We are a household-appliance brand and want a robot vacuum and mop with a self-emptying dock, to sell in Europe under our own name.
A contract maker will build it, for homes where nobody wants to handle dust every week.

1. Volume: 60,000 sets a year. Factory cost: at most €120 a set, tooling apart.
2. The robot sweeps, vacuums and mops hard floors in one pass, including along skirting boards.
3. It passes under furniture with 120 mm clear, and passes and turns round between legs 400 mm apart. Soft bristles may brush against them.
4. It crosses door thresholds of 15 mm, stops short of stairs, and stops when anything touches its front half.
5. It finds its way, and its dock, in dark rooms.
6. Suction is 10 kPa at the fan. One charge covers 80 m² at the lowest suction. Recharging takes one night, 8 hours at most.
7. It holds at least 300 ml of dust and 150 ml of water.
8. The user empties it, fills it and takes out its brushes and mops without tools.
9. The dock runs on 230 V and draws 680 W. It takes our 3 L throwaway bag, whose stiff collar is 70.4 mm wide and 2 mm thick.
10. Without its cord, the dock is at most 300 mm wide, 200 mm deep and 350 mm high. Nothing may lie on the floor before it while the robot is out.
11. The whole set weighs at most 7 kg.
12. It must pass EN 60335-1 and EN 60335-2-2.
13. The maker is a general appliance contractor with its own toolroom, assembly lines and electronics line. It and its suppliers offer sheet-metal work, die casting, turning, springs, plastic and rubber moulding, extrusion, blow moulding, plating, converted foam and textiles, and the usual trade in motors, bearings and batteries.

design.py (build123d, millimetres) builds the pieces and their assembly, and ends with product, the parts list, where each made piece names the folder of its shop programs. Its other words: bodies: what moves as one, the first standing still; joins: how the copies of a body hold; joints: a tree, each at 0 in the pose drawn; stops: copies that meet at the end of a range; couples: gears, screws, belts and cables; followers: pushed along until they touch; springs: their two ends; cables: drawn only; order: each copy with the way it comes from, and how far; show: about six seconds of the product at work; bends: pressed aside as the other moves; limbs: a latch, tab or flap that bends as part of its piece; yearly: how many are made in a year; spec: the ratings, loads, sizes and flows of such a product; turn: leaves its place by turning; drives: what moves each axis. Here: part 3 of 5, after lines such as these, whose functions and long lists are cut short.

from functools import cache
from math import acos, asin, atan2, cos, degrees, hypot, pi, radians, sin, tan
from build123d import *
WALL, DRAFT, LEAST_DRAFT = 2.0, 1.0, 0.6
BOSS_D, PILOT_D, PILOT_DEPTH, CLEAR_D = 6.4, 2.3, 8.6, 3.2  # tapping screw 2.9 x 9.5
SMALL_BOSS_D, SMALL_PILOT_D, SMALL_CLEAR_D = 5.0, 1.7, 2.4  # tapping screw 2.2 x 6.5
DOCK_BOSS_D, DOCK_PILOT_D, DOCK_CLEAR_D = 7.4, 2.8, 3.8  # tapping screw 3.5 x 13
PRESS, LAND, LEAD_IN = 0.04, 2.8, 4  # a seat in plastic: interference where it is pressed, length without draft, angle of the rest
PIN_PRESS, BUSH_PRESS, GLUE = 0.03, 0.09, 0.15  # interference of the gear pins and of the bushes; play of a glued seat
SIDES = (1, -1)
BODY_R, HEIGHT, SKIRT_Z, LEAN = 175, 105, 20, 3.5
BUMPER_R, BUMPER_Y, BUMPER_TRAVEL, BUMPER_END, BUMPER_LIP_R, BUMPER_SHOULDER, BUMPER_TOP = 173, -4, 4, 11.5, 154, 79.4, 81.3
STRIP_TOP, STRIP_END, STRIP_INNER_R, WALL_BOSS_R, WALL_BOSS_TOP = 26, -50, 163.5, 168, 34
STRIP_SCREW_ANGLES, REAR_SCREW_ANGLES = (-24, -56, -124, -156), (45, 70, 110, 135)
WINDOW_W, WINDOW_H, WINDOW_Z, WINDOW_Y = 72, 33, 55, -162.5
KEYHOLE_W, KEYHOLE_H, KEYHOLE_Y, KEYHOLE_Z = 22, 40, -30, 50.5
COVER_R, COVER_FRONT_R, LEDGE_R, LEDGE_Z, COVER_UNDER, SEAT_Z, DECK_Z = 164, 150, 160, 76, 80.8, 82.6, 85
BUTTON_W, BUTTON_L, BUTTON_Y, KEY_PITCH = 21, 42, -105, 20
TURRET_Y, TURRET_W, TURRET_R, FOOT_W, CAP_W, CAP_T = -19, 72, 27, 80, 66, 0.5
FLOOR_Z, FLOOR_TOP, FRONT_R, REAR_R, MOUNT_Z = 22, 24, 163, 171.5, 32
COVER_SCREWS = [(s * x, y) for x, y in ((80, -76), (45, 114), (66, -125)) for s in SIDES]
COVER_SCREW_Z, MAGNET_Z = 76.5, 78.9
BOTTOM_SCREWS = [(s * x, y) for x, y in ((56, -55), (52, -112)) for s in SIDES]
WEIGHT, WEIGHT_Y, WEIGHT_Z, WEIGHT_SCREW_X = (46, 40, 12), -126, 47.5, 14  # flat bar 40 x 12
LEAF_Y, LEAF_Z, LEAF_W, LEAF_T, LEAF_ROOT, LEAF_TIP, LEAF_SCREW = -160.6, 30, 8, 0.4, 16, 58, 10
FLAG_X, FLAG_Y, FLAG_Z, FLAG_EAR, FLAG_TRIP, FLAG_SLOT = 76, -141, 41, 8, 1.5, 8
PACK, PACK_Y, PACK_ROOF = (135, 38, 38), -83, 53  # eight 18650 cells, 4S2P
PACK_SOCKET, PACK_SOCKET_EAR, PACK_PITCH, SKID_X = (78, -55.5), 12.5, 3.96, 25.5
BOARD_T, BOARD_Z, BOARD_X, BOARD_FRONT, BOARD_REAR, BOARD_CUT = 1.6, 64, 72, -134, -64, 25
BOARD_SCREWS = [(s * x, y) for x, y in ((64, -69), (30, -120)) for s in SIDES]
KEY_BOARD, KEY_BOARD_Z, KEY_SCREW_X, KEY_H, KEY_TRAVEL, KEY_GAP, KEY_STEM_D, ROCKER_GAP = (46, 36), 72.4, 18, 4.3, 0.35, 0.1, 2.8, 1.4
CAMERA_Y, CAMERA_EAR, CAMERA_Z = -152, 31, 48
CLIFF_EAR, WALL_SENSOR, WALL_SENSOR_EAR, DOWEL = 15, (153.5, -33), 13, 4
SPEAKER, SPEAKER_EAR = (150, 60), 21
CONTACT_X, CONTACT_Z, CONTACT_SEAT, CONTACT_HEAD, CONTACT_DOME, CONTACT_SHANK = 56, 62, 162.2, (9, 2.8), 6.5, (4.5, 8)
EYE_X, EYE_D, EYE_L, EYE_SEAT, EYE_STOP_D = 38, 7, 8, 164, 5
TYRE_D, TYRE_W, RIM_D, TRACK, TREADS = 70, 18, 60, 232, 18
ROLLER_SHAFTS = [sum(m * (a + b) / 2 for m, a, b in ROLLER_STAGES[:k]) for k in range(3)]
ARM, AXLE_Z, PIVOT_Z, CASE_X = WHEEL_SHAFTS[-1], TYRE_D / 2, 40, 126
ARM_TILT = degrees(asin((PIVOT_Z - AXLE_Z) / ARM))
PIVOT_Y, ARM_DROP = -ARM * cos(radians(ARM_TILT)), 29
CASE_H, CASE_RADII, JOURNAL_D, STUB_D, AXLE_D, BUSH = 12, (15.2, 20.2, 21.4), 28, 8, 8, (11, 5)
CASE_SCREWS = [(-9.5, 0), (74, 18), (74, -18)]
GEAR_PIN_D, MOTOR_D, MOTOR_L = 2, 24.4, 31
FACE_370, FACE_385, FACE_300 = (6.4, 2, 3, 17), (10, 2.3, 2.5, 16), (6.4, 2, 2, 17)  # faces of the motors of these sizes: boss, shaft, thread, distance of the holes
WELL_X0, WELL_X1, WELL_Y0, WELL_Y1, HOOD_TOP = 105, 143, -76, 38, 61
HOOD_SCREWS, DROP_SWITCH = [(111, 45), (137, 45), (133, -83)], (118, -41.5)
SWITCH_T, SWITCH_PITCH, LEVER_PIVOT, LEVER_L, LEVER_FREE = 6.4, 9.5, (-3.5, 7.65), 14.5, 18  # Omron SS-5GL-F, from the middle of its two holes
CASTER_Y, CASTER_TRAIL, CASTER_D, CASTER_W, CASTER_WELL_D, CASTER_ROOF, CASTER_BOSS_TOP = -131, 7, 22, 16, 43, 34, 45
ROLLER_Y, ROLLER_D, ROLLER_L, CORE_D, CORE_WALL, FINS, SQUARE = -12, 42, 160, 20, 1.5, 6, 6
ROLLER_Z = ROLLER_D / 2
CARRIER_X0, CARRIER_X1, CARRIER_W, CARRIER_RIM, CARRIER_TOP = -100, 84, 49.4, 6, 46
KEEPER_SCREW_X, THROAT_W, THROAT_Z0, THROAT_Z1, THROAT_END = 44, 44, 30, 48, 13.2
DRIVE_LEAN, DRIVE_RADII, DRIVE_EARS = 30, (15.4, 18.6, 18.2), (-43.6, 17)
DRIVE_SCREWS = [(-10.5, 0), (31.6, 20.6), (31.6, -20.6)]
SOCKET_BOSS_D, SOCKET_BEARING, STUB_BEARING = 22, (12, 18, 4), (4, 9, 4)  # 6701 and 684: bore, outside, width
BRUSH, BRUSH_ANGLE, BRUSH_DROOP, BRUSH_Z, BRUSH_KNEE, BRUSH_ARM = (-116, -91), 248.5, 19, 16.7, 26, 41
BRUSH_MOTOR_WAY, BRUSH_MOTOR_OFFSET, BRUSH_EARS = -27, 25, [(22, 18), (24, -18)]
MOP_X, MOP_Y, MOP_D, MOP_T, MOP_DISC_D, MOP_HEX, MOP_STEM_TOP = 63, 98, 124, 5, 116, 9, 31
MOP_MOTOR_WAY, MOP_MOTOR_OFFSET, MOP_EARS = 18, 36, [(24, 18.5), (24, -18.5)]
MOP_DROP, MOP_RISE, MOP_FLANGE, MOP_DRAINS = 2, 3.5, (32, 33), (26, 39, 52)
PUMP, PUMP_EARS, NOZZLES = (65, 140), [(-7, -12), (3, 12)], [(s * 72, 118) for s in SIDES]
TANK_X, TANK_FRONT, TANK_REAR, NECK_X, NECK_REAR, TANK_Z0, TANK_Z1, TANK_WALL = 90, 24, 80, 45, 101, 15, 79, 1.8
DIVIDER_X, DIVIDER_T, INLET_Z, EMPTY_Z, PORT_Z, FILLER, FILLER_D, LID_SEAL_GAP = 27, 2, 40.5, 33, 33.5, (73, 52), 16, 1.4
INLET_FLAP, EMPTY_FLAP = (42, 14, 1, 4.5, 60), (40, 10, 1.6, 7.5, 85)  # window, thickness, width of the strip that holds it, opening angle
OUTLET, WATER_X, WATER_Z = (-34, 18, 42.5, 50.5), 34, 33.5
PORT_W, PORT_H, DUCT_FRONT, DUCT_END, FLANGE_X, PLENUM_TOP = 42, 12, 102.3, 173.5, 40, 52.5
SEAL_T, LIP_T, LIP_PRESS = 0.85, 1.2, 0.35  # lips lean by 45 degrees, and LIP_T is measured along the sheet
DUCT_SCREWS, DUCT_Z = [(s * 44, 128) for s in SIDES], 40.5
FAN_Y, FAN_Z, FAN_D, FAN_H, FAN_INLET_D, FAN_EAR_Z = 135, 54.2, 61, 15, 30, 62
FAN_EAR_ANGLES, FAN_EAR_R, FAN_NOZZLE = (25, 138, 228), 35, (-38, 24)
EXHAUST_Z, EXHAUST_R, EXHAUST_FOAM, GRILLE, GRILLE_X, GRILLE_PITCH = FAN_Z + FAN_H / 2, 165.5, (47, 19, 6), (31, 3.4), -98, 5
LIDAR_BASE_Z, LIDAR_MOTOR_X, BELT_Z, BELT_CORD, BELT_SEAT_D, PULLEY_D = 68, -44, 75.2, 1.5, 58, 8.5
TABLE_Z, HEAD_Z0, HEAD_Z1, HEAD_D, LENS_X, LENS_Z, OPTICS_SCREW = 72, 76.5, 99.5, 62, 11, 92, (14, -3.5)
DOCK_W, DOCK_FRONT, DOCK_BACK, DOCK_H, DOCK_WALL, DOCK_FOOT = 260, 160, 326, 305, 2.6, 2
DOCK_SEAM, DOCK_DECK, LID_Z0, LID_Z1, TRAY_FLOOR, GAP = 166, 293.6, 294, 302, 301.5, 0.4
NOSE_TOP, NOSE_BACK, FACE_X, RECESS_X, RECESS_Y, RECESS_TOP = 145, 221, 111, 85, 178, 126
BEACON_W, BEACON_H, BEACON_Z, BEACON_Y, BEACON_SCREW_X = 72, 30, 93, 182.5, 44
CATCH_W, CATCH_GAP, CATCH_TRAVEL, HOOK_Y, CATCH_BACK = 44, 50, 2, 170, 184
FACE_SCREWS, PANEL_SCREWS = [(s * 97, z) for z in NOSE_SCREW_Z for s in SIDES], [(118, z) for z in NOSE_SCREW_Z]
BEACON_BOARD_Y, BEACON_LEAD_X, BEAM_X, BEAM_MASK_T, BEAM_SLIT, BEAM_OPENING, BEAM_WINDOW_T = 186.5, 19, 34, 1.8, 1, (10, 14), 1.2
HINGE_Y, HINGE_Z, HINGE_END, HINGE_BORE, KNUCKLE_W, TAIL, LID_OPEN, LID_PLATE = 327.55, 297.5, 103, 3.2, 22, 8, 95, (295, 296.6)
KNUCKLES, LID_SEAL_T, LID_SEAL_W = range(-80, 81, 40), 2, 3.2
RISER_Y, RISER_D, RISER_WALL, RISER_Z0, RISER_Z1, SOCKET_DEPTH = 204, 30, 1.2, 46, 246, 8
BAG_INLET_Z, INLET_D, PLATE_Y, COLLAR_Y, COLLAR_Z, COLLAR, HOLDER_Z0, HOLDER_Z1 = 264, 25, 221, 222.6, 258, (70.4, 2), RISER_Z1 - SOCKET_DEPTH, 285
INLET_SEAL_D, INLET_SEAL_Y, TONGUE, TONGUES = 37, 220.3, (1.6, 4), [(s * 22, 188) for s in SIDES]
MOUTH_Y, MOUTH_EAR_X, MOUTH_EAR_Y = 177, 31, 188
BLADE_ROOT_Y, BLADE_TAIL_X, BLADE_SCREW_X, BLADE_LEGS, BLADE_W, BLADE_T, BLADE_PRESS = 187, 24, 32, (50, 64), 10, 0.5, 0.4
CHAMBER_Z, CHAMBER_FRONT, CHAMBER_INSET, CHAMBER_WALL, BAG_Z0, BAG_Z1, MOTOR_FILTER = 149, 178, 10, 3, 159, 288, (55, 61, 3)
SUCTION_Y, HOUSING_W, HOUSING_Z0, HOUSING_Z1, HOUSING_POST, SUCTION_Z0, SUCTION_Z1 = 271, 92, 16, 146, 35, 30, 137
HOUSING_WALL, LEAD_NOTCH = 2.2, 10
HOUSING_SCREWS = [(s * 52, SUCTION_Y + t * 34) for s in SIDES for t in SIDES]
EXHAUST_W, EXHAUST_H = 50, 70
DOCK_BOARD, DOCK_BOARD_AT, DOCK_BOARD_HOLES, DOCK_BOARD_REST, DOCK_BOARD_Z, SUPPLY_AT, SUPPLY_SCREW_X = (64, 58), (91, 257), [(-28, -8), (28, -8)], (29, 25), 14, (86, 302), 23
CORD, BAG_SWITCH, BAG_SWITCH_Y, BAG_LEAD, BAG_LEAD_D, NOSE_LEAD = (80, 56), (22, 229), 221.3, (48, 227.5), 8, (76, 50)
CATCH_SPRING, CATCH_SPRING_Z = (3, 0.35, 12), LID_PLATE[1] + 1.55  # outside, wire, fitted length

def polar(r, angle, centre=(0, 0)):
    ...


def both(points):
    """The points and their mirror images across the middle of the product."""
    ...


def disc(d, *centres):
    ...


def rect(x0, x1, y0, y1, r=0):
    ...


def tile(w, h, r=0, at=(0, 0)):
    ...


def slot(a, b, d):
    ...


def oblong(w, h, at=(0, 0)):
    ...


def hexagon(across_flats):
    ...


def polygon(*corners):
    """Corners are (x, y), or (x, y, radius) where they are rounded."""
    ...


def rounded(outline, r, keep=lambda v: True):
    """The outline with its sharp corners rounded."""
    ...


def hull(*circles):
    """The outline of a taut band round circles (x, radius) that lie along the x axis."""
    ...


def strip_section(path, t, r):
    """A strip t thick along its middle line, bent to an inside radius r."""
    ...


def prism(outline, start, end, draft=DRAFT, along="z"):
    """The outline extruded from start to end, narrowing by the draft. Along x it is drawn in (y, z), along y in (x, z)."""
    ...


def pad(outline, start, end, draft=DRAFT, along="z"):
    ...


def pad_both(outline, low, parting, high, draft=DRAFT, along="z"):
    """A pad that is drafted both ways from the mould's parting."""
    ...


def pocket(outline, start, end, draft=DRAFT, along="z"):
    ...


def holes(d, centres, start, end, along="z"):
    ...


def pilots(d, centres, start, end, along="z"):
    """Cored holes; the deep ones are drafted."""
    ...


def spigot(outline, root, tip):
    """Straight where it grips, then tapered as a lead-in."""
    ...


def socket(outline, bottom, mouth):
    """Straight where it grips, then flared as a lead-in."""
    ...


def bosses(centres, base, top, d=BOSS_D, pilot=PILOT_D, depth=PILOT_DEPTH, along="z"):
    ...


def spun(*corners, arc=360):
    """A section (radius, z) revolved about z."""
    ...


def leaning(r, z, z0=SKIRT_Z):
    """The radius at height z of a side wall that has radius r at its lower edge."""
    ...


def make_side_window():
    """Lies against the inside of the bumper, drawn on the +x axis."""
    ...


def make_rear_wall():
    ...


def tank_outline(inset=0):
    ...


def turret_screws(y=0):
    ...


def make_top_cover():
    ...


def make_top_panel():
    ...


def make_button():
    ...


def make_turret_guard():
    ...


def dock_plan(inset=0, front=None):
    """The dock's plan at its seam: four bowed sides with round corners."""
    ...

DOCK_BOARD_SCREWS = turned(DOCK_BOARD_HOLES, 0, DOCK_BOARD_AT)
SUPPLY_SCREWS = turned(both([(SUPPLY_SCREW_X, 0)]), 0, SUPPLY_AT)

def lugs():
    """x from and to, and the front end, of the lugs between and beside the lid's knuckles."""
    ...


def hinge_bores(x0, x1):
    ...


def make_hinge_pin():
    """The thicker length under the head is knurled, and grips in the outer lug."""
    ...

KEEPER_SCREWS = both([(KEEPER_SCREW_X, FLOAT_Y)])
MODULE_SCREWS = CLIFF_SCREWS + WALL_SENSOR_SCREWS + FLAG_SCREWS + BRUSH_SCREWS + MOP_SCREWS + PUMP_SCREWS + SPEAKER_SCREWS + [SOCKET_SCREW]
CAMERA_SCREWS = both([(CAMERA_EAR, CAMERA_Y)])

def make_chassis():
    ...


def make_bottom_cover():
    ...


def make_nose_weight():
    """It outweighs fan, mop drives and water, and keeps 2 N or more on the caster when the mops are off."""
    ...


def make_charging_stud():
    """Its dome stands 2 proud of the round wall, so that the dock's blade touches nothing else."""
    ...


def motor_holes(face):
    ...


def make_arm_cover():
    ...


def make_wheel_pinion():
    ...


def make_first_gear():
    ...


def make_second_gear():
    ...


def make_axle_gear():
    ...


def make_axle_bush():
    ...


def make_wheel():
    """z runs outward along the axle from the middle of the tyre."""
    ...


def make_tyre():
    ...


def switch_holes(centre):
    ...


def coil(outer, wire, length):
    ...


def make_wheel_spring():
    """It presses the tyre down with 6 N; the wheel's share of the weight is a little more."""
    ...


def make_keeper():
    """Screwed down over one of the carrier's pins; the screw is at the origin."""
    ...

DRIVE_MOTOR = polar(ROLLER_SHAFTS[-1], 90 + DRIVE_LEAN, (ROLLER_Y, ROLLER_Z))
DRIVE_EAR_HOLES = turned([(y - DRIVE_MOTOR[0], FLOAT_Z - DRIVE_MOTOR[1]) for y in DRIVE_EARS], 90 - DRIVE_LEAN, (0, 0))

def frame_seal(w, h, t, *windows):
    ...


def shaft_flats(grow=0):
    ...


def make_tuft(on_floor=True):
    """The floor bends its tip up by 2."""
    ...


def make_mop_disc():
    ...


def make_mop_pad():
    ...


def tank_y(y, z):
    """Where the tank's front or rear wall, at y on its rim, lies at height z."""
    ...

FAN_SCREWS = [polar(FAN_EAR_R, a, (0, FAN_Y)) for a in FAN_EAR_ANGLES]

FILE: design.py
def make_duct_seal():
    """A sheet with thin lips round the fan's window, the emptying port and the water's way. They meet the tank's leaning wall only in the
    last 20 of its way down, with about 3 N in all, and suction presses them on."""
    x0, x1, z0, z1 = OUTLET
    sheet, low = DUCT_FRONT - SEAL_T, PORT_Z - PORT_H / 2 - 0.5
    outlet = lambda grow: rect(x0 - grow, x1 + 4 + grow, z0 - grow, z1 + grow, 1 + grow)
    port = lambda grow: rect(-PORT_W / 2 - 1.2 - grow, PORT_W / 2 + 1.2 + grow, low - grow, z0 + 4, 1.5 + grow)
    water = lambda grow: disc(3.6 + 2 * grow, (WATER_X, WATER_Z))
    funnel = lambda outline, grow: prism(outline(grow), sheet, sheet - 2, -45, "y")
    tips = polygon(*[(tank_y(NECK_REAR, z) - LIP_PRESS, z) for z in (TANK_Z0, TANK_Z1)], (TANK_REAR, TANK_Z1), (TANK_REAR, TANK_Z0))
    with BuildPart() as seal:
        add(funnel(port, LIP_T) - funnel(port, 0))
        for outline in (outlet, water):
            add(funnel(outline, LIP_T))
            add(funnel(outline, 0), mode=Mode.SUBTRACT)
        pocket(tips, -TANK_X, TANK_X, 0, "x")
        pad(rect(-FLANGE_X, FLANGE_X, FLOOR_TOP + 0.5, PLENUM_TOP + 1, 2), DUCT_FRONT, sheet, 0, "y")
        pocket([tile(PORT_W + 2, PORT_H + 0.6, 1.3, (0, PORT_Z)), rect(x0 + 0.2, x1 + 2, z0 + 0.2, z1 - 0.2, 1), disc(3, (WATER_X, WATER_Z))], DUCT_FRONT, sheet, 0, "y")
    return seal.part


def emptying_channel():
    """Widest at the tank, where the flap swings into it."""
    return prism(tile(PORT_W + 2.4, PORT_H + 1, 1.5, (0, PORT_Z)), DUCT_FRONT, DUCT_END, LEAST_DRAFT, "y")


def make_rear_duct():
    """The emptying channel below, the fan's inlet chamber above."""
    x0, x1, z0, z1 = OUTLET
    half, back = PORT_W / 2 + 3, FAN_Y + 28
    with BuildPart() as duct:
        pad_both(rect(-half, half, DUCT_FRONT, DUCT_END + 1), PORT_Z - PORT_H / 2 - 2.4, DUCT_Z, DUCT_Z + 1.6, LEAST_DRAFT)
        pad_both(rect(-FLANGE_X, FLANGE_X, DUCT_FRONT - 1, DUCT_FRONT + 2.1), FLOOR_TOP + 0.5, DUCT_Z, PLENUM_TOP + 1, LEAST_DRAFT)
        pad(rect(x0 - 2.2, x1 + 4.2, DUCT_FRONT, back, 0) & disc(2 * 166), DUCT_Z, PLENUM_TOP)
        pad([slot(p, (p[0] / 3, p[1]), 9) for p in DUCT_SCREWS + FAN_SCREWS[:1]], DUCT_Z, DUCT_Z + WALL, 0)
        bosses(FAN_SCREWS[:1], DUCT_Z + WALL, FAN_EAR_Z, depth=FAN_EAR_Z - DUCT_Z - WALL)
        bosses(FAN_SCREWS[1:], PLENUM_TOP, FAN_EAR_Z)
        pocket([rect(-60, 60, DUCT_FRONT - 2, DUCT_FRONT), rect(-60, 60, DUCT_END, DUCT_END + 2)], 20, 60, 0)
        add(emptying_channel(), mode=Mode.SUBTRACT)
        pocket(rect(x0, x1 + 2, z0, z1, 1), DUCT_FRONT, FAN_Y + 25, LEAST_DRAFT, "y")
        holes(4 + GLUE, [(WATER_X, WATER_Z)], DUCT_FRONT, DUCT_FRONT + 3, "y")
        holes(FAN_INLET_D, [(0, FAN_Y)], PLENUM_TOP, z1 - 1)
        holes(CLEAR_D, DUCT_SCREWS, DUCT_Z, DUCT_Z + WALL)
    return duct.part


def ring(outer, inner, t):
    with BuildPart() as part:
        pad(disc(outer) - disc(inner), 0, t, 0)
    return part.part


def make_fan_mount():
    return ring(FAN_INLET_D + 12, FAN_INLET_D, 2)


EXHAUST_WAY = 180 - degrees(asin(FAN_Y / EXHAUST_R))

EXHAUST_MOUTH = Plane((*polar(EXHAUST_R, EXHAUST_WAY), EXHAUST_Z), x_dir=(*polar(1, EXHAUST_WAY + 90), 0), z_dir=(*polar(1, EXHAUST_WAY), tan(radians(LEAN))))  # parallel to the rear wall


def beyond_exhaust():
    return EXHAUST_MOUTH * prism(tile(120, 40), 0, 40, 0)


def make_exhaust_duct():
    """It leads all of the fan's air from its nozzle to the grille in the rear wall."""
    (nozzle, w), h, middle = FAN_NOZZLE, FAN_H, (FAN_Y, EXHAUST_Z)
    with BuildPart() as duct:
        pad(tile(w + 3.2, h + 3.2, 3, middle), nozzle + 5, -125, LEAST_DRAFT, "x")
        pocket(tile(w - 0.6, h - 0.2, 1.4, middle), nozzle, -125, LEAST_DRAFT, "x")
        pocket(tile(w + GLUE + 0.1, h + GLUE + 0.1, 1.5, middle), nozzle + 5, nozzle, LEAST_DRAFT, "x")
        add(beyond_exhaust(), mode=Mode.SUBTRACT)
    return duct.part


def make_exhaust_foam():
    """Bonded over the duct's mouth; the rear wall squeezes it, so that it can neither leave nor let the air into the body."""
    with BuildPart() as foam:
        pad(tile(*EXHAUST_FOAM[:2], 2), 0, EXHAUST_FOAM[2], 0)
    return foam.part


# ---------------------------------------------------------------- lidar but for its head
LIDAR_MOTOR_SCREWS = [(LIDAR_MOTOR_X, y) for _, y in motor_holes(FACE_300)]


def make_lidar_base():
    z0, z1 = LIDAR_BASE_Z, LIDAR_BASE_Z + WALL
    with BuildPart() as base:
        pad(hull((LIDAR_MOTOR_X, 15), (0, 32)) + [slot(p, (p[0] / 2, p[1] / 2), 9.4) for p in turret_screws()], z0, z1)
        pad(disc(30), z0, z0 - 5)
        bosses(turret_screws(), z1, COVER_UNDER, 9.2, 5.9, COVER_UNDER - z1)
        socket(disc(26 + GLUE), z1 - 5, z1)  # a 6803 bearing is bonded into this seat
        pocket(disc(23 + GLUE), z0 - 5, z1)
        pocket([disc(CLEAR_D, *turret_screws()), disc(6.5, (LIDAR_MOTOR_X, 0)), disc(2.2, *LIDAR_MOTOR_SCREWS)], z0, z1, 0)
    return base.part


def make_turntable():
    seat, deck = LIDAR_BASE_Z + WALL, TABLE_Z + WALL
    with BuildPart() as table:
        pad(disc(HEAD_D), TABLE_Z, deck)
        pad(disc(19.6), TABLE_Z, seat, 3)
        spigot(disc(17 - GLUE), seat, seat - 5)
        pad(disc(BELT_SEAT_D), HEAD_Z0, deck, -DRAFT)
        pad(disc(BELT_SEAT_D), HEAD_Z0, HEAD_Z0 + LAND, 0)
        pocket(disc(BELT_SEAT_D - 3.6), HEAD_Z0 + LAND, deck)
        socket(disc(13 + GLUE), seat - LAND, deck)
        pocket(disc(13 + GLUE), seat - LAND, seat - 5, -LEAD_IN)
        bosses(both([OPTICS_SCREW]), deck, 83.5, SMALL_BOSS_D, SMALL_PILOT_D, 9)
    return table.part


def make_lidar_head():
    with BuildPart() as head:
        pad(disc(HEAD_D), HEAD_Z0, HEAD_Z1, LEAST_DRAFT)
        fillet(head.faces().sort_by(Axis.Z)[-1].edges(), 1.5)
        pocket(disc(BELT_SEAT_D - 0.6), HEAD_Z0, HEAD_Z1 - 1.8, 1.2)
        holes(BELT_SEAT_D + GLUE, [(0, 0)], HEAD_Z0, HEAD_Z0 + LAND)
        holes(7.4, both([(LENS_X, LENS_Z)]), 20, HEAD_D, "y")
    return head.part


def make_lidar_pulley():
    r, rim, half = PULLEY_D / 2, PULLEY_D / 2 + 1.4, BELT_CORD / 2 + 0.1
    with BuildPart() as pulley:
        add(spun((1 - PRESS / 2, -2.6), (rim, -2.6), (rim, -half - 0.5), (r, -half), (r, half), (rim, half + 0.5), (rim, 2.6), (1 - PRESS / 2, 2.6)))
    return pulley.part


# ---------------------------------------------------------------- inside the dock
def make_suction_elbow():
    half, low, high = PORT_W / 2 + 2.3, PORT_Z - PORT_H / 2 - 2.1, PORT_Z + PORT_H / 2 + 2.1
    back = NOSE_BACK - 0.3
    with BuildPart() as elbow:
        pad_both(polygon((-half, MOUTH_Y), (half, MOUTH_Y), (half, back, 8), (-half, back, 8)), low, PORT_Z, high, LEAST_DRAFT)
        pad_both(rect(-half - 2.7, half + 2.7, MOUTH_Y - 1, MOUTH_Y + 2), low - 2.9, PORT_Z, high + 2.9, LEAST_DRAFT)
        pad_both(rect(-MOUTH_EAR_X - 4.5, MOUTH_EAR_X + 4.5, MOUTH_EAR_Y, MOUTH_EAR_Y + WALL), PORT_Z - 4, PORT_Z, PORT_Z + 4, LEAST_DRAFT)
        pocket(rect(-40, 40, MOUTH_Y - 2, MOUTH_Y), 15, 50, 0)
        pad(disc(RISER_D + 3.1, (0, RISER_Y)), high, RISER_Z0 + SOCKET_DEPTH, LEAST_DRAFT)
        pocket(tile(PORT_W, PORT_H, 1, (0, PORT_Z)), MOUTH_Y, back - 4, LEAST_DRAFT, "y")
        pocket(disc(RISER_D - 2 * RISER_WALL - 1.4, (0, RISER_Y - 0.6)), RISER_Z0, high - 3)
        pilots(RISER_D + 0.15, [(0, RISER_Y)], RISER_Z0 + SOCKET_DEPTH, RISER_Z0)  # the riser slides out of this socket with the bag chamber
        pocket(disc(RISER_D + 1.8, (0, RISER_Y)), RISER_Z0 + SOCKET_DEPTH, RISER_Z0 + SOCKET_DEPTH - 2.5, 20)  # and this funnel leads it in
        holes(CLEAR_D, both([(MOUTH_EAR_X, PORT_Z)]), MOUTH_EAR_Y, MOUTH_EAR_Y + WALL, "y")
    return elbow.part


def make_mouth_seal():
    return frame_seal(PORT_W + 10, PORT_H + 10, 5, tile(PORT_W, PORT_H, 1))


def make_riser():
    return ring(RISER_D, RISER_D - 2 * RISER_WALL, RISER_Z1 - RISER_Z0)


def holder_notches():
    """They core out the corners between pipe and plate, under the outlet."""
    notch = prism(polygon((9.4, PLATE_Y - 2.9), (14.8, RISER_Y + 8.7), (14.8, PLATE_Y - 2.9)), HOLDER_Z0, BAG_INLET_Z, LEAST_DRAFT)
    return notch + notch.mirror(Plane.YZ)


def make_bag_holder():
    """The riser's top bend, with rails that hold the bag's collar against the inlet seal."""
    z0, z1, top, centre, (w, t) = HOLDER_Z0, HOLDER_Z1, BAG_INLET_Z + 17, (0, RISER_Y), COLLAR
    with BuildPart() as holder:
        pad(disc(RISER_D + 3.6, centre), z0, top, LEAST_DRAFT)
        pad(disc(INLET_D + 3.2, (0, BAG_INLET_Z)), RISER_Y, PLATE_Y - 1, 0, "y")
        add(prism(rect(-INLET_D / 2 - 1.9, INLET_D / 2 + 1.9, RISER_Y, PLATE_Y - 1), z0, BAG_INLET_Z, LEAST_DRAFT) - holder_notches())
        pad(rect(-w / 2 - 3, w / 2 + 3, PLATE_Y - 2.8, PLATE_Y + 0.1), z0, z1, LEAST_DRAFT)
        pad([rect(s * (w / 2 - 4), s * (w / 2 + 3), PLATE_Y - 1, COLLAR_Y + t + 2.4) for s in SIDES], z0, z1, LEAST_DRAFT)
        pocket(tile(w + 1.4, t + 0.6, 0, (0, COLLAR_Y + t / 2)), z1, COLLAR_Z, LEAST_DRAFT)  # it narrows to the collar's thickness where the collar's shoulders rest
        pocket(tile(w - 2, t - 0.2, 0, (0, COLLAR_Y + t / 2)), COLLAR_Z, z0 + WALL, LEAST_DRAFT)
        # a ledge that rests on two ribs of the chamber; their tongues set the riser's height, lean and angle
        pad(rect(-TONGUES[0][0] - 4, TONGUES[0][0] + 4, TONGUES[0][1] - 4, RISER_Y - 6, 2), z0, z0 + WALL, 0)
        pocket([tile(TONGUE[0] + 0.2, TONGUE[1] + 0.2, 0, c) for c in TONGUES], z0, z0 + WALL, 0)
        pocket(disc(RISER_D - 2 * RISER_WALL, centre), z0, top - WALL, LEAST_DRAFT)
        pilots(RISER_D + 0.15, [centre], z0, RISER_Z1)
        pocket(disc(INLET_D, (0, BAG_INLET_Z)), PLATE_Y + 1, RISER_Y + 3, DRAFT, "y")
        holes(INLET_SEAL_D + 0.4, [(0, BAG_INLET_Z)], INLET_SEAL_Y, PLATE_Y + 1, "y")
        # two posts for the switch that the collar presses
        pad_both([tile(4.8, 7.8, 0, (x, BAG_SWITCH_Y - 3.85)) for x, _ in switch_holes(BAG_SWITCH)], BAG_SWITCH[1] - 2.6, z0, z0 + 5, LEAST_DRAFT)
        pilots(SMALL_PILOT_D, switch_holes(BAG_SWITCH), BAG_SWITCH_Y + 0.1, BAG_SWITCH_Y - 7.1, "y")
    return holder.part


def make_inlet_seal():
    """Its lip leans inward: the collar slides down over it and bends it by 0.4, and the higher pressure in the inlet presses it on."""
    rim, root, tip, reach = INLET_SEAL_D / 2, 15.3, 13.5, COLLAR_Y + 0.4 - INLET_SEAL_Y
    with BuildPart() as seal:
        add(spun((root, 0), (rim, 0), (rim, SEAL_T), (root + LIP_T, SEAL_T), (tip + LIP_T, reach), (tip, reach), (root, SEAL_T)))
    return seal.part


def make_motor_filter():
    """Open-cell foam over the grille: it keeps what spills from the bag out of the motor."""
    with BuildPart() as foam:
        pad(tile(*MOTOR_FILTER[:2], 1), 0, MOTOR_FILTER[2], 0)
    return foam.part


def chamber_plan(inset=0):
    return dock_plan(CHAMBER_INSET + inset, CHAMBER_FRONT + inset)


CHAMBER_SCREWS = [(s * HOUSING_POST, SUCTION_Y + t * HOUSING_POST) for s in SIDES for t in SIDES]


def make_bag_chamber():
    under, floor = DOCK_DECK - CHAMBER_WALL, CHAMBER_Z + CHAMBER_WALL
    with BuildPart() as tub:
        pad(dock_plan(4.1), under, DOCK_DECK, 0)
        pad(chamber_plan(), under, CHAMBER_Z)
        pocket(chamber_plan(CHAMBER_WALL), DOCK_DECK, floor)
        pad([tile(1.6, 72, 0, (s * x, 266)) for x in (28, 56, 84) for s in SIDES], floor, BAG_Z0)  # air passes under the bag
        pad([tile(56, 1.6, 0, (0, SUCTION_Y + s * (MOTOR_FILTER[1] / 2 + 0.5))) for s in SIDES], floor, floor + MOTOR_FILTER[2], 0)  # these and the ribs grip the motor's filter
        pocket([oblong(3.4, 2 * (23 ** 2 - x * x) ** 0.5, (x, SUCTION_Y)) for x in range(-18, 19, 6)], CHAMBER_Z, floor, 0)
        bosses([(0, RISER_Y)], floor, floor + 5, RISER_D + 3.6, RISER_D + 0.15, 8)
        # ribs with tongues for the bag holder
        add(prism([rect(x - TONGUE[0] / 2, x + TONGUE[0] / 2, CHAMBER_FRONT, y + 4) for x, y in TONGUES], HOLDER_Z0, floor, -LEAST_DRAFT) & prism(chamber_plan(1), under, CHAMBER_Z))
        pad([tile(*TONGUE, 0, c) for c in TONGUES], HOLDER_Z0, HOLDER_Z0 + 4, LEAD_IN / 2)
        pocket([disc(DOCK_CLEAR_D, *CHAMBER_SCREWS), disc(BAG_LEAD_D, BAG_LEAD)], CHAMBER_Z, floor, 0)
        pocket(rect(-7, 7, HOOK_Y - 0.2, HOOK_Y + WALL + CATCH_TRAVEL + 0.6), under, DOCK_DECK, 0)  # the catch hooks under this edge
        for x0, x1, front in lugs():
            lug = polygon((front, DOCK_DECK), (HINGE_Y + 3.4, DOCK_DECK), (HINGE_Y + 3.3, HINGE_Z + 3.3, 3.2), (HINGE_Y - 2, HINGE_Z + 3.3, 3), (front, DOCK_DECK + 2.4))
            add(prism(lug, -DOCK_W, DOCK_W, 0, "x") & prism(rect(x0, x1, front - 1, HINGE_Y + 5), DOCK_DECK, LID_Z1, LEAST_DRAFT))
        add([bore for x0, x1, _ in lugs()[:-2] for bore in hinge_bores(x0 - 0.1, x1 + 0.1)], mode=Mode.SUBTRACT)
        for x0, x1, _ in lugs()[-2:]:
            holes(HINGE_BORE, [(HINGE_Y, HINGE_Z)], x0, x1, "x")
    return tub.part


def make_lid_seal():
    with BuildPart() as seal:
        pad(chamber_plan(CHAMBER_WALL - LID_SEAL_W) - chamber_plan(CHAMBER_WALL), 0, LID_SEAL_T, 0)
    return seal.part


def make_catch_spring():
    return coil(*CATCH_SPRING)


def make_motor_housing():
    under, centre = HOUSING_Z1 - HOUSING_WALL, (0, SUCTION_Y)
    with BuildPart() as housing:
        pad(tile(HOUSING_W, HOUSING_W, 10, centre), HOUSING_Z0, HOUSING_Z1, LEAST_DRAFT)
        pad([slot(p, (p[0] * 0.8, p[1]), 9) for p in HOUSING_SCREWS], HOUSING_Z0, HOUSING_Z0 + HOUSING_WALL, 0)
        pocket(tile(HOUSING_W - 2 * HOUSING_WALL, HOUSING_W - 2 * HOUSING_WALL, 10 - HOUSING_WALL, centre), HOUSING_Z0, under, LEAST_DRAFT)
        pad(disc(DOCK_BOSS_D, *CHAMBER_SCREWS), under, HOUSING_Z1 - 10, LEAST_DRAFT)
        bosses(CHAMBER_SCREWS, HOUSING_Z1, CHAMBER_Z, DOCK_BOSS_D, DOCK_PILOT_D, 11.6)
        holes(48, [centre], under, HOUSING_Z1)
        holes(DOCK_CLEAR_D, HOUSING_SCREWS, HOUSING_Z0, HOUSING_Z0 + HOUSING_WALL)
        pocket(tile(12, EXHAUST_W, 0, (-HOUSING_W / 2, SUCTION_Y)), HOUSING_Z0, HOUSING_Z0 + EXHAUST_H, LEAST_DRAFT)
        pocket(tile(12, LEAD_NOTCH, 0, (HOUSING_W / 2, SUCTION_Y)), HOUSING_Z0, HOUSING_Z0 + LEAD_NOTCH, LEAST_DRAFT)  # takes the grommet of the motor's lead
    return housing.part


def make_housing_seal():
    return ring(64, 48, 4.5)


def make_upper_cup():
    """Both cups are stretched over the motor by 2 per cent."""
    top = HOUSING_Z1 - HOUSING_WALL + 1.2  # the housing squeezes the neck
    with BuildPart() as cup:
        add(spun((39.2, SUCTION_Z1 - 8), (42.3, SUCTION_Z1 - 8), (42.3, SUCTION_Z1 + 3, 2), (30, SUCTION_Z1 + 3), (29.5, top), (24, top), (24, SUCTION_Z1), (39.2, SUCTION_Z1)))
    return cup.part


def make_lower_cup():
    floor = DOCK_FOOT + DOCK_WALL
    with BuildPart() as cup:
        add(spun((15.5, floor), (21, floor), (21, SUCTION_Z0 + 10, 1), (14.7, SUCTION_Z0 + 10), (14.7, SUCTION_Z0), (9, SUCTION_Z0), (9, SUCTION_Z0 - 5), (15, SUCTION_Z0 - 5)))
    return cup.part


def blade_path():
    """In plan: tail, inner leg, a face that lies square to the robot's radius through the stud's dome, and an outer leg that ends in the block."""
    dome, root = Vector(CONTACT_X, CONTACT_SEAT + CONTACT_HEAD[1] - CONTACT_DOME), BLADE_ROOT_Y + BLADE_T / 2
    reach, way = dome.length + CONTACT_DOME - BLADE_PRESS + BLADE_T / 2, dome.normalized()
    return [(BLADE_TAIL_X, root), (BLADE_LEGS[0], root), *[(x, (reach - way.X * x) / way.Y) for x in BLADE_LEGS], (BLADE_LEGS[1], 171)]


def make_charging_blade():
    """Free, its face stands 1.6 further forward than drawn: it presses on the stud with 2 N."""
    with BuildPart() as blade:
        pad(strip_section(blade_path(), BLADE_T, 2 * BLADE_T), -BLADE_W / 2, BLADE_W / 2, 0)
        holes(SMALL_CLEAR_D, [(BLADE_SCREW_X, 0)], BLADE_ROOT_Y - 1, BLADE_ROOT_Y + 1, "y")
    return blade.part


# ---------------------------------------------------------------- circuit boards, bare
BOARD_Y = (BOARD_FRONT + BOARD_REAR) / 2
MAIN_BOARD_CORNERS = [(s * x, y - BOARD_Y) for s in SIDES for x, y in ((BOARD_X, BOARD_REAR), (BOARD_X, BOARD_FRONT + BOARD_CUT), (BOARD_X - BOARD_CUT, BOARD_FRONT))[::s]]
BEACON_BOARD = (2 * BEACON_SCREW_X + 8, 22)


def board(outline, d, screws):
    with BuildPart() as part:
        pad(outline, 0, BOARD_T, 0)
        holes(d, screws, 0, BOARD_T)
    return part.part


def make_main_board():
    return board(polygon(*MAIN_BOARD_CORNERS), CLEAR_D, [(x, y - BOARD_Y) for x, y in BOARD_SCREWS])


def make_key_board():
    return board(tile(*KEY_BOARD), SMALL_CLEAR_D, both([(KEY_SCREW_X, 0)]))


def make_dock_board():
    return board(tile(*DOCK_BOARD), CLEAR_D, DOCK_BOARD_HOLES)


def make_beacon_board():
    return board(tile(*BEACON_BOARD), SMALL_CLEAR_D, both([(BEACON_SCREW_X, 0)]))


# ---------------------------------------------------------------- bought parts
def screw_body(d, length, head_d, head_h, pointed=True):
    tip = 0.8 * d if pointed else 0.12 * d
    with BuildPart() as screw:
        add(spun((0, -length), (d * (0.1 if pointed else 0.38), -length), (d / 2, tip - length), (d / 2, 0), (head_d / 2, 0), (head_d / 2, head_h * 0.55), (head_d * 0.32, head_h), (0, head_h)))
        pocket(tile(head_d * 0.5, d * 0.22) + tile(d * 0.22, head_d * 0.5), head_h, head_h * 0.45, 0)
    return screw.part


def cap_screw_body(d, length, head_d, key):
    with BuildPart() as screw:
        pad(disc(d), 0, -length, 0)
        pad(disc(head_d), 0, d, 0)
        pocket(hexagon(key), d, d / 2, 0)
    return screw.part


def rod(d, length):
    with BuildPart() as rod:
        pad(disc(d), 0, length, 0)
        chamfer(rod.edges().filter_by(GeomType.CIRCLE), 0.18)
    return rod.part


def make_foot():
    with BuildPart() as foot:
        pad(disc(12), 0, -DOCK_FOOT, 25)
    return foot.part


def ears(centres, z, toward=(0, 0), d=CLEAR_D):
    """Mounting ears of a bought unit."""
    pad([slot(p, toward, d + 3.6) for p in centres], z, z + WALL, 0)
    holes(d, centres, z, z + WALL)


def motor_can(d, length, face, encoder=False):
    boss, shaft, thread, _ = face
    with BuildPart() as motor:
        pad(disc(d), 0, -length, 0)
        fillet(motor.faces().sort_by(Axis.Z)[0].edges(), 1)
        pad(disc(boss), 0, 1.5, 0)
        if encoder:
            pad(disc(d - 5), -length, -length - 5, 0)
        holes(shaft + 0.1, [(0, 0)], 1.5, 2 - length)
        holes(thread, motor_holes(face), 0, -3.5)
    return motor.part


def motor_shaft(length, face, out):
    with BuildPart() as shaft:
        pad(disc(face[1]), 2.1 - length, out, 0)
    return shaft.part


def make_brush_gearmotor():
    motor = (BRUSH_MOTOR_OFFSET, 0)
    with BuildPart() as unit:
        pad(hull((0, 10.5), (BRUSH_MOTOR_OFFSET, 13.2)), FLOOR_TOP, 38, 0)
        pad(disc(MOTOR_D, motor), 38, 63, 0)
        pad(disc(8.8), FLOOR_TOP, FLOOR_Z, 0)
        ears(BRUSH_EARS, MOUNT_Z, motor)
        holes(6.1, [(0, 0)], FLOOR_Z, 36)
    return unit.part


def make_brush_shaft():
    with BuildPart() as shaft:
        pad(disc(6), FLOOR_Z - 0.5, 35.9, 0)
        pad(shaft_flats(), 15, FLOOR_Z - 0.5, 0)
    return shaft.part


def make_mop_gearmotor():
    with BuildPart() as unit:
        pad(slot((0, 0), (MOP_MOTOR_OFFSET, 0), 26), FLOOR_TOP, 40, 0)
        pad(disc(MOTOR_D, (MOP_MOTOR_OFFSET, 0)), 40, 40 + MOTOR_L, 0)
        ears(MOP_EARS, MOUNT_Z, (MOP_EARS[0][0], 0))
        holes(18.1, [(0, 0)], FLOOR_TOP + 1, 38)
        holes(14.4, [(0, 0)], FLOOR_TOP, FLOOR_TOP + 1)
    return unit.part


def make_mop_shaft():
    """The gearmotor's hollow output, in which the socket slides."""
    with BuildPart() as shaft:
        pad(disc(18), FLOOR_TOP + 1.1, 37.9, 0)
        holes(14.1, [(0, 0)], FLOOR_TOP, MOP_FLANGE[0])
        pocket(disc(16.1) & tile(14.1, 18), MOP_FLANGE[0] - MOP_DROP, MOP_FLANGE[1] + MOP_RISE, 0)
    return shaft.part


def make_mop_socket():
    with BuildPart() as output:
        pad(disc(14), 17.8, MOP_FLANGE[0], 0)
        pad(disc(16) & tile(14, 18), *MOP_FLANGE, 0)
        pocket(hexagon(MOP_HEX + 0.08), 17.8, MOP_STEM_TOP, 0)
    return output.part


def make_fan():
    end, w = FAN_NOZZLE
    with BuildPart() as fan:
        pad(disc(FAN_D), 0, FAN_H, 0)
        pad(tile(w, FAN_H, 1.5, (0, FAN_H / 2)), 0, end, 0, "x")
        pad(disc(36), FAN_H, FAN_H + 9, 0)
        ears([polar(FAN_EAR_R, a) for a in FAN_EAR_ANGLES], FAN_EAR_Z - FAN_Z)
        pocket(disc(FAN_D - 3), 1.2, FAN_H - 1.2, 0)
        pocket(tile(w - 2.4, FAN_H - 3, 0, (0, FAN_H / 2)), 0, end, 0, "x")
        holes(FAN_INLET_D, [(0, 0)], 0, 1.2)
        holes(3.1, [(0, 0)], FAN_H - 1.2, FAN_H + 8)
    return fan.part


def impeller(d, z0, z1, blades, shaft, z_end):
    with BuildPart() as rotor:
        pad(disc(d), z1 - 1, z1, 0)
        pad([Rot(0, 0, k * 360 / blades) * slot(polar(d * 0.24, 0), polar(d / 2 - 1, 42), 1) for k in range(blades)], z1 - 1, z0, 0)
        pad(disc(shaft), z1 - 0.5, z_end, 0)
    return rotor.part


def make_fan_rotor():
    return impeller(48, 2, FAN_H - 1.8, 9, 3, FAN_H + 7.9)


def make_suction_motor():
    shroud = SUCTION_Z1 - 30
    with BuildPart() as motor:
        pad(disc(80), shroud, SUCTION_Z1, 0)
        pad(disc(58), shroud, SUCTION_Z0 + 14, 0)
        pad(disc(30), SUCTION_Z0 + 14, SUCTION_Z0, 0)
        pocket(disc(77), shroud + 4, SUCTION_Z1 - 1, 0)
        holes(32, [(0, 0)], SUCTION_Z1 - 1, SUCTION_Z1)
        holes(7.5, [polar(34, a) for a in range(0, 360, 30)], shroud, shroud + 4)
        holes(8.1, [(0, 0)], shroud + 4, SUCTION_Z0 + 3)
    return motor.part


def make_suction_rotor():
    with BuildPart() as rotor:
        add(Pos(0, 0, SUCTION_Z1) * Rot(180, 0, 0) * impeller(70, 2, 11, 9, 8, SUCTION_Z1 - SUCTION_Z0 - 3.1))
    return rotor.part


PUMP_INLET, PUMP_OUTLETS = (-19, 0, MOUNT_Z + 1), [(-11, s * 3.5, MOUNT_Z + 14) for s in SIDES]


def make_pump():
    z = PUMP_INLET[2]
    with BuildPart() as pump:
        pad(disc(15.5, (0, z)), -4, 15, 0, "x")
        pad(rect(-15, -4, -8, 8, 2), z - 8, z + 8, 0)
        pad(disc(3, (0, z)), -15, PUMP_INLET[0], 0, "x")
        pad(disc(3, *[p[:2] for p in PUMP_OUTLETS]), z + 8, PUMP_OUTLETS[0][2], 0)
        ears(PUMP_EARS, MOUNT_Z, (-2, 0))
    return pump.part


def make_barb():
    with BuildPart() as barb:
        add(spun((0.9, 0), (2, 0), (2, 3), (1.4, 3), (1.4, 6), (1.75, 6), (1.3, 9), (0.9, 9)))
    return barb.part


def make_tank_valve():
    """z runs into the tank; the foot reaches down to its floor."""
    with BuildPart() as valve:
        pad(disc(6), 0, 8, 0)
        pad(disc(4.4, (0, 5.4)), 0, TANK_Z0 + TANK_WALL + 1.5 - WATER_Z, 0, "y")
        holes(2, [(0, 0)], 0, 6.8)
        holes(1.7, [(0, 5.4)], 0, TANK_Z0 - WATER_Z, "y")
    return valve.part


def make_filter():
    """A pleated cassette in a rubber frame, open toward the fan's window."""
    z0, top = OUTLET[2] - 1.3, TANK_Z1 - 3
    with BuildPart() as cassette:
        add(prism(tank_outline(TANK_WALL), TANK_Z1, z0) & prism(rect(-NECK_X, DIVIDER_X - 1.45, NECK_REAR - 16, NECK_REAR), z0, top, 0))
        pocket(rect(-NECK_X + 7, DIVIDER_X - 5, z0 + 1.3, top - 2), NECK_REAR, NECK_REAR - 7, 0, "y")
        pocket([tile(1.6, top - z0 - 5, 0, (x, (z0 + top) / 2)) for x in range(-37, 22, 4)], NECK_REAR - 16, NECK_REAR - 9, 0, "y")
    return cassette.part


def make_battery():
    with BuildPart() as pack:
        pad(tile(PACK[1], PACK[2], 9), -PACK[0] / 2, PACK[0] / 2, 0, "x")
    return pack.part


def make_battery_pad():
    with BuildPart() as foam:
        pad(tile(90, 20, 2), 0, 1, 0)
    return foam.part


def make_cliff_sensor():
    with BuildPart() as sensor:
        pad(tile(20, 10, 2), FLOOR_Z, MOUNT_Z + WALL, 0)
        ears([(CLIFF_EAR, 0)], MOUNT_Z)
        holes(5, both([(4.5, 0)]), FLOOR_Z, FLOOR_Z + 1)
    return sensor.part


def make_wall_sensor():
    with BuildPart() as sensor:
        pad(tile(9, 16, 1.5), MOUNT_Z, KEYHOLE_Z + 14, 0)
        ears([(0, -WALL_SENSOR_EAR)], MOUNT_Z)
        holes(2, [(0, DOWEL)], MOUNT_Z, MOUNT_Z + 2.5)
        for s in SIDES:
            holes(6, [(0, KEYHOLE_Z - 8), (0, KEYHOLE_Z + 8)], s * 4.5, s * 3.8, "x")
    return sensor.part


def make_flag_switch():
    """A slotted light barrier, wide enough for the bumper's sway."""
    with BuildPart() as switch:
        pad(tile(FLAG_SLOT + 8, 6), MOUNT_Z, FLAG_Z + 4, 0)
        pocket(tile(FLAG_SLOT, 6), FLAG_Z - 4, FLAG_Z + 4, 0)
        ears([(0, FLAG_EAR)], MOUNT_Z, (0, 1))
        holes(2, both([(DOWEL, 0)]), MOUNT_Z, MOUNT_Z + 2.5)
    return switch.part


def make_micro_switch():
    """The lever lies toward +y, the lugs toward -y."""
    with BuildPart() as switch:
        pad(rect(-9.9, 9.9, -2.9, 7.3), -SWITCH_T / 2, SWITCH_T / 2, 0)
        pad(disc(2.4, LEVER_PIVOT), -SWITCH_T / 2, SWITCH_T / 2, 0)
        pad([rect(x - 0.25, x + 0.25, -6.4, -2.9) for x in (-8.3, 0.5, 7.8)], -1.4, 1.4, 0)
        holes(2.35, switch_holes((0, 0)), -SWITCH_T / 2, SWITCH_T / 2)
        holes(2.6, [LEVER_PIVOT], -1.9, 1.9)
        holes(0.7, [LEVER_PIVOT], -2.8, 2.8)
    return switch.part


def make_switch_lever():
    with BuildPart() as lever:
        pad(rect(0, LEVER_L, -0.15, 0.15), -1.8, 1.8, 0)
        pad(disc(0.6), -2.7, 2.7, 0)
    return lever.part


def make_battery_socket():
    with BuildPart() as housing:
        pad(tile(14, 8, 1), FLOOR_Z, MOUNT_Z + WALL, 0)
        ears([(-PACK_SOCKET_EAR, 0)], MOUNT_Z)
        pocket(tile(11.8 - PRESS, 5.8 - PRESS), FLOOR_Z, MOUNT_Z - 2, 0)
    return housing.part


def make_battery_plug():
    with BuildPart() as plug:
        pad(tile(11.8, 5.8), FLOOR_Z - 6, MOUNT_Z - 2, 0)
    return plug.part


def make_bag_grommet():
    """Slit, so that it goes on the lead after the plug has passed the hole."""
    r = BAG_LEAD_D / 2
    with BuildPart() as grommet:
        add(spun((1.15, -1), (r + 0.9, -1), (r + 0.9, 0), (r + 0.05, 0), (r + 0.05, CHAMBER_WALL), (r + 1.5, CHAMBER_WALL), (r + 1.5, CHAMBER_WALL + 1.2), (1.15, CHAMBER_WALL + 1.2)))
    return grommet.part


def make_motor_grommet():
    """It straddles the housing's wall."""
    wall = HOUSING_W / 2
    with BuildPart() as grommet:
        pad(rect(wall - 4, wall + 1.5, -LEAD_NOTCH / 2 - 0.1, LEAD_NOTCH / 2 + 0.1), 0, LEAD_NOTCH + 0.2, 0)
        pad([rect(x, x + 1.5, -LEAD_NOTCH / 2 - 2, LEAD_NOTCH / 2 + 2) for x in (wall - 4, wall)], 0, LEAD_NOTCH + 2, 0)
        holes(4.8, [(0, LEAD_NOTCH / 2)], wall - 4, wall + 1.5, "x")
    return grommet.part


def make_camera():
    with BuildPart() as camera:
        pad(oblong(52, 14, (0, WINDOW_Z)), -7.5, 4, 0, "y")
        ears(both([(CAMERA_EAR, 0)]), CAMERA_Z)
        holes(8, [(x, WINDOW_Z) for x in (-18, 0, 18)], -7.5, -6.5, "y")
    return camera.part


def make_speaker():
    with BuildPart() as speaker:
        pad(tile(10, 33, 2), MOUNT_Z, 66, 0)
        ears([(0, s * SPEAKER_EAR) for s in SIDES], MOUNT_Z)
        holes(28, [(0, 50)], 5, 4, "x")
    return speaker.part


def make_key_switch():
    with BuildPart() as switch:
        pad(tile(6, 6), 0, 3.4, 0)
        holes(4.6, [(0, 0)], 1.8 - KEY_TRAVEL, 2.8)
        holes(3.6, [(0, 0)], 2.8, 3.4)
    return switch.part


def make_key_plunger():
    with BuildPart() as plunger:
        pad(disc(4.5), 1.8, 2.8, 0)
        pad(disc(3.5), 2.8, KEY_H, 0)
    return plunger.part


def make_coupler_stator():
    with BuildPart() as coupler:
        pad(disc(28), -2.5, 0, 0)
        pad(disc(23), 0, 1.4, 0)
    return coupler.part


def make_optics():
    with BuildPart() as optics:
        pad(rect(-18, 18, -8, 16, 2), 83.5, 85.5, 0)
        pad(rect(-16, 16, 2, 19, 2), 85.5, 96.5, 0)
        pad(disc(7, *both([(LENS_X, LENS_Z)])), 18, 23.5, 0, "y")
        holes(SMALL_CLEAR_D, both([OPTICS_SCREW]), 83.5, 85.5)
    return optics.part


def make_belt():
    band = lambda grow: hull((LIDAR_MOTOR_X, PULLEY_D / 2 + grow), (0, BELT_SEAT_D / 2 + grow))
    with BuildPart() as belt:
        pad(band(BELT_CORD) - band(0), -BELT_CORD / 2, BELT_CORD / 2, 0)
    return belt.part


def make_bag():
    front, z0, (w, t) = COLLAR_Y + 8, COLLAR_Z, COLLAR
    plan = lambda i: rounded(chamber_plan(7 + i) - rect(-53 - i, 53 + i, 150, front + i), 5)
    with BuildPart() as bag:
        pad(plan(0), BAG_Z0, BAG_Z1, 0)
        pad(rect(-w / 2, w / 2, z0, LID_PLATE[0] - 0.5, 0.5) + rect(-30, 30, BAG_SWITCH[1] + LEVER_PIVOT[1] + 0.15, z0 + 1), COLLAR_Y, COLLAR_Y + t, 0, "y")
        pad(disc(34, (0, BAG_INLET_Z)), COLLAR_Y + t, front + 0.5, 0, "y")
        pocket(plan(0.8), BAG_Z0 + 0.8, BAG_Z1 - 0.8, 0)
        holes(INLET_D + 1, [(0, BAG_INLET_Z)], COLLAR_Y, front + 2, "y")
    return bag.part


def make_exhaust_filter():
    """Its rubber frame has a groove for the housing's wall."""
    wall = -HOUSING_W / 2
    with BuildPart() as cassette:
        pad(rect(wall - 6, wall + 10, -EXHAUST_W / 2, EXHAUST_W / 2), 0, EXHAUST_H, LEAST_DRAFT)
        pad([rect(wall - 6, wall - 0.05, -28, 28), rect(wall + 3.1, wall + 10, -28, 28)], 0, EXHAUST_H + 3, 0)
        pocket([tile(1.6, EXHAUST_H - 10, 0, (y, EXHAUST_H / 2)) for y in range(-20, 21, 4)], wall - 6, wall - 1, 0, "x")
    return cassette.part


def make_supply():
    with BuildPart() as supply:
        pad(tile(2 * SUPPLY_SCREW_X + 7, 30, 2), 0, WALL, 0)
        pad(tile(2 * SUPPLY_SCREW_X - 9, 28, 2), WALL, 22, 0)
        holes(CLEAR_D, both([(SUPPLY_SCREW_X, 0)]), 0, WALL)
    return supply.part


def make_cord_grip():
    with BuildPart() as grip:
        add(spun((3.25, -7), (5.1, -7), (6.2, -3.1), (5.5, -3.1), (5.5, 0), (7, 0), (7, 2), (5, 2), (4.2, 14), (3.25, 14)))
    return grip.part


def make_mains_plug():
    with BuildPart() as plug:
        pad(disc(36), 0, -8, 0, "y")
        pad(tile(33, 18, 8), -8, -38, 7, "y")
        pad(disc(4.8, *both([(9.5, 0)])), 0, 19, 0, "y")
    return plug.part


# ---------------------------------------------------------------- places
UP, DOWN, LEFT, RIGHT, BACK, FRONT = (0, 0, 1), (0, 0, -1), (1, 0, 0), (-1, 0, 0), (0, 1, 0), (0, -1, 0)
HERE = Location()

def at(x, y, z, way=UP):
    """A place whose z axis points along way; where that is level, its y axis points up."""
    return Plane((x, y, z), x_dir=Vector(UP).cross(Vector(way)) if way[2] == 0 else LEFT, z_dir=way).location


def on(points, z, way=UP, frame=HERE):
    return [frame * at(x, y, z, way) for x, y in points]


def across(points, y, way):
    return [at(x, y, z, way) for x, z in points]


ARMS = [Plane((s * CASE_X, PIVOT_Y, PIVOT_Z), x_dir=(0, *polar(1, -ARM_TILT)), z_dir=(s, 0, 0)).location for s in SIDES]
DRIVE = Plane((CARRIER_X1, *DRIVE_MOTOR), x_dir=(0, *polar(1, DRIVE_LEAN - 90)), z_dir=LEFT).location
BUMPER, TURRET, BRUSH_AT = Pos(0, BUMPER_Y), Pos(0, TURRET_Y), Pos(*BRUSH) * Rot(0, 0, BRUSH_ANGLE)
MOPS = [Pos(s * MOP_X, MOP_Y) * Rot(0, 0, 90 - s * (90 - MOP_MOTOR_WAY)) for s in SIDES]
LIDAR_MOTOR, SUCTION = TURRET * Pos(LIDAR_MOTOR_X, 0, LIDAR_BASE_Z), Pos(0, SUCTION_Y)
ROLLER = at(0, ROLLER_Y, ROLLER_Z, LEFT)
SOCKET_SEAT, STUB_SEAT = [DRIVE * Pos(ROLLER_SHAFTS[2], 0, z) for z in (WALL - SOCKET_BEARING[2], CASE_H)]
THROAT_Z = (THROAT_Z0 + THROAT_Z1) / 2
WHEEL_Z = TRACK / 2 - CASE_X
CASTER_AXLE = (CASTER_Y + CASTER_TRAIL, CASTER_D / 2)
KEYHOLE_ANGLE = degrees(asin(KEYHOLE_Y / leaning(BUMPER_R - WALL, KEYHOLE_Z)))
CORD_Y = DOCK_BACK - 2.4
PLUG_AT = (-70, 445, 18)
ON_EARS = MOUNT_Z + WALL
KEYS = [(0, BUTTON_Y + s * KEY_PITCH / 2, KEY_BOARD_Z + BOARD_T) for s in SIDES]
INLET_SEAT = at(0, tank_y(TANK_FRONT + TANK_WALL, INLET_Z), INLET_Z, BACK) * Rot(-DRAFT, 0, 0) * Rot(0, 0, 180)
EMPTY_SEAT = at(0, tank_y(NECK_REAR, EMPTY_Z) - EMPTY_FLAP[2], EMPTY_Z, BACK) * Rot(DRAFT, 0, 0)
SWITCHES = [Plane((s * DROP_SWITCH[0], DROP_SWITCH[1], HOOD_TOP + SWITCH_T / 2), x_dir=(s, 0, 0), z_dir=(0, 0, -s)).location for s in SIDES]
SWITCHES.append(at(BAG_SWITCH[0], BAG_SWITCH_Y + SWITCH_T / 2, BAG_SWITCH[1], BACK))
LEVERS = [p * Pos(LEVER_PIVOT) * Rot(0, 0, angle) for p, angle in zip(SWITCHES, (LEVER_FREE, LEVER_FREE, 0))]

SCREWS = {  # 2.9 x 9.5
    "modules": on(MODULE_SCREWS, ON_EARS),
    "keepers": on(KEEPER_SCREWS, ON_EARS),
    "hoods": on(both(HOOD_SCREWS), PIVOT_Z + WALL),
    "duct": on(DUCT_SCREWS, DUCT_Z + WALL),
    "fan": on(FAN_SCREWS, FAN_EAR_Z + WALL),
    "camera": on(CAMERA_SCREWS, CAMERA_Z + WALL),
    "board": on(BOARD_SCREWS, BOARD_Z + BOARD_T),
    "cover": on(COVER_SCREWS, COVER_SCREW_Z),
    "rear wall": on([polar(WALL_BOSS_R, a) for a in REAR_SCREW_ANGLES], FLOOR_Z, DOWN),
    "strip": on([polar(WALL_BOSS_R, a) for a in STRIP_SCREW_ANGLES], FLOOR_Z - 0.2 - WALL, DOWN, BUMPER),
    "bottom": on(BOTTOM_SCREWS, FLOOR_Z - WALL, DOWN),
    "lidar": on(turret_screws(TURRET_Y), LIDAR_BASE_Z, DOWN),
    "left wheel": on([(ARM, 0)], WHEEL_Z - 7.5, DOWN, ARMS[0]),
    "right wheel": on([(ARM, 0)], WHEEL_Z - 7.5, DOWN, ARMS[1]),
    "drive": on(DRIVE_EAR_HOLES, WALL, UP, DRIVE),
    "elbow": across(both([(MOUTH_EAR_X, PORT_Z)]), MOUTH_EAR_Y + WALL, BACK),
    "dock board": on(DOCK_BOARD_SCREWS, DOCK_BOARD_Z + BOARD_T),
    "supply": on(SUPPLY_SCREWS, DOCK_BOARD_Z + WALL),
}
SMALL_SCREWS = {  # 2.2 x 6.5
    "left arm": on(CASE_SCREWS, CASE_H + WALL, UP, ARMS[0]),
    "right arm": on(CASE_SCREWS, CASE_H + WALL, UP, ARMS[1]),
    "drive cover": on(DRIVE_SCREWS, CASE_H + WALL, UP, DRIVE),
    "leaf": across(both([(LEAF_SCREW, LEAF_Z)]), LEAF_Y - LEAF_T, FRONT),
    "keys": on(both([(KEY_SCREW_X, BUTTON_Y)]), KEY_BOARD_Z, DOWN),
    "optics": on(both([OPTICS_SCREW]), 85.5, UP, TURRET),
    "beacon": across(both([(BEACON_SCREW_X, BEACON_Z)]), BEACON_BOARD_Y + BOARD_T, BACK),
    "blades": across(both([(BLADE_SCREW_X, CONTACT_Z)]), BLADE_ROOT_Y + BLADE_T, BACK),
}
SWITCH_SCREWS = {  # 2.2 x 13
    "drop switches": on(both(switch_holes(DROP_SWITCH)), HOOD_TOP + SWITCH_T),
    "bag switch": across(switch_holes(BAG_SWITCH), BAG_SWITCH_Y + SWITCH_T, BACK),
}
LONG_SCREWS = {  # 3.5 x 25
    "nose": [at(x, NOSE_BACK + DOCK_WALL + 1.4 * (1 - z / (NOSE_TOP + DOCK_WALL)) + 0.03, z, BACK) for x, z in FACE_SCREWS + both(PANEL_SCREWS)],
}
DOCK_SCREWS = {  # 3.5 x 13
    "housing": on(HOUSING_SCREWS, HOUSING_Z0 + HOUSING_WALL),
    "chamber": on(CHAMBER_SCREWS, CHAMBER_Z + CHAMBER_WALL),
}

if __name__ == "__main__":
    screw, small_screw, dock_screw = screw_body(2.9, 9.5, 5.5, 2.4), screw_body(2.2, 6.5, 4.2, 1.8), screw_body(3.5, 13, 6.6, 2.9)
    long_screw, motor_screw, lidar_screw = screw_body(3.5, 25, 6.6, 2.9), screw_body(3, 5, 5.6, 2.4, False), screw_body(2, 4, 4, 1.6, False)
    cap_screw, weight_screw = cap_screw_body(2.5, 5, 4.5, 2), screw_body(2.9, 19, 5.5, 2.4)
    side_window, stud, eye, key, magnet = make_side_window(), make_charging_stud(), rod(EYE_D, EYE_L), make_key_switch(), rod(6, 2)
    arm_cover, bush, gear_pin, wheel, tyre, spring = make_arm_cover(), make_axle_bush(), rod(GEAR_PIN_D, 14), make_wheel(), make_tyre(), make_wheel_spring()
    wheel_motor, wheel_rotor, pinion = motor_can(MOTOR_D, MOTOR_L, FACE_370, True), motor_shaft(MOTOR_L, FACE_370, 7), make_wheel_pinion()
    first_gear, second_gear, axle_gear = make_first_gear(), make_second_gear(), make_axle_gear()
    keeper, tuft, micro_switch, lever, flag_switch, switch_screw = make_keeper(), make_tuft(), make_micro_switch(), make_switch_lever(), make_flag_switch(), screw_body(2.2, 13, 4.2, 1.8)
    mop_motor, mop_shaft, mop_socket, mop_disc, mop_pad = make_mop_gearmotor(), make_mop_shaft(), make_mop_socket(), make_mop_disc(), make_mop_pad()
    cliff, wall_sensor, blade, foot, pin, plunger = make_cliff_sensor(), make_wall_sensor(), make_charging_blade(), make_foot(), make_hinge_pin(), make_key_plunger()
    assembly = Compound(children=[
        HERE * make_chassis(),  # Chassis-1
        HERE * make_bottom_cover(),  # Bottom cover-1
        Pos(0, WEIGHT_Y, WEIGHT_Z) * make_nose_weight(),  # Nose weight-1
        HERE * make_rear_wall(),  # Rear wall-1
        HERE * make_top_cover(),  # Top cover-1
        HERE * make_top_panel(),  # Top panel-1
        Pos(0, BUTTON_Y) * make_button(),  # Button-1
        TURRET * make_turret_guard(),  # Turret guard-1
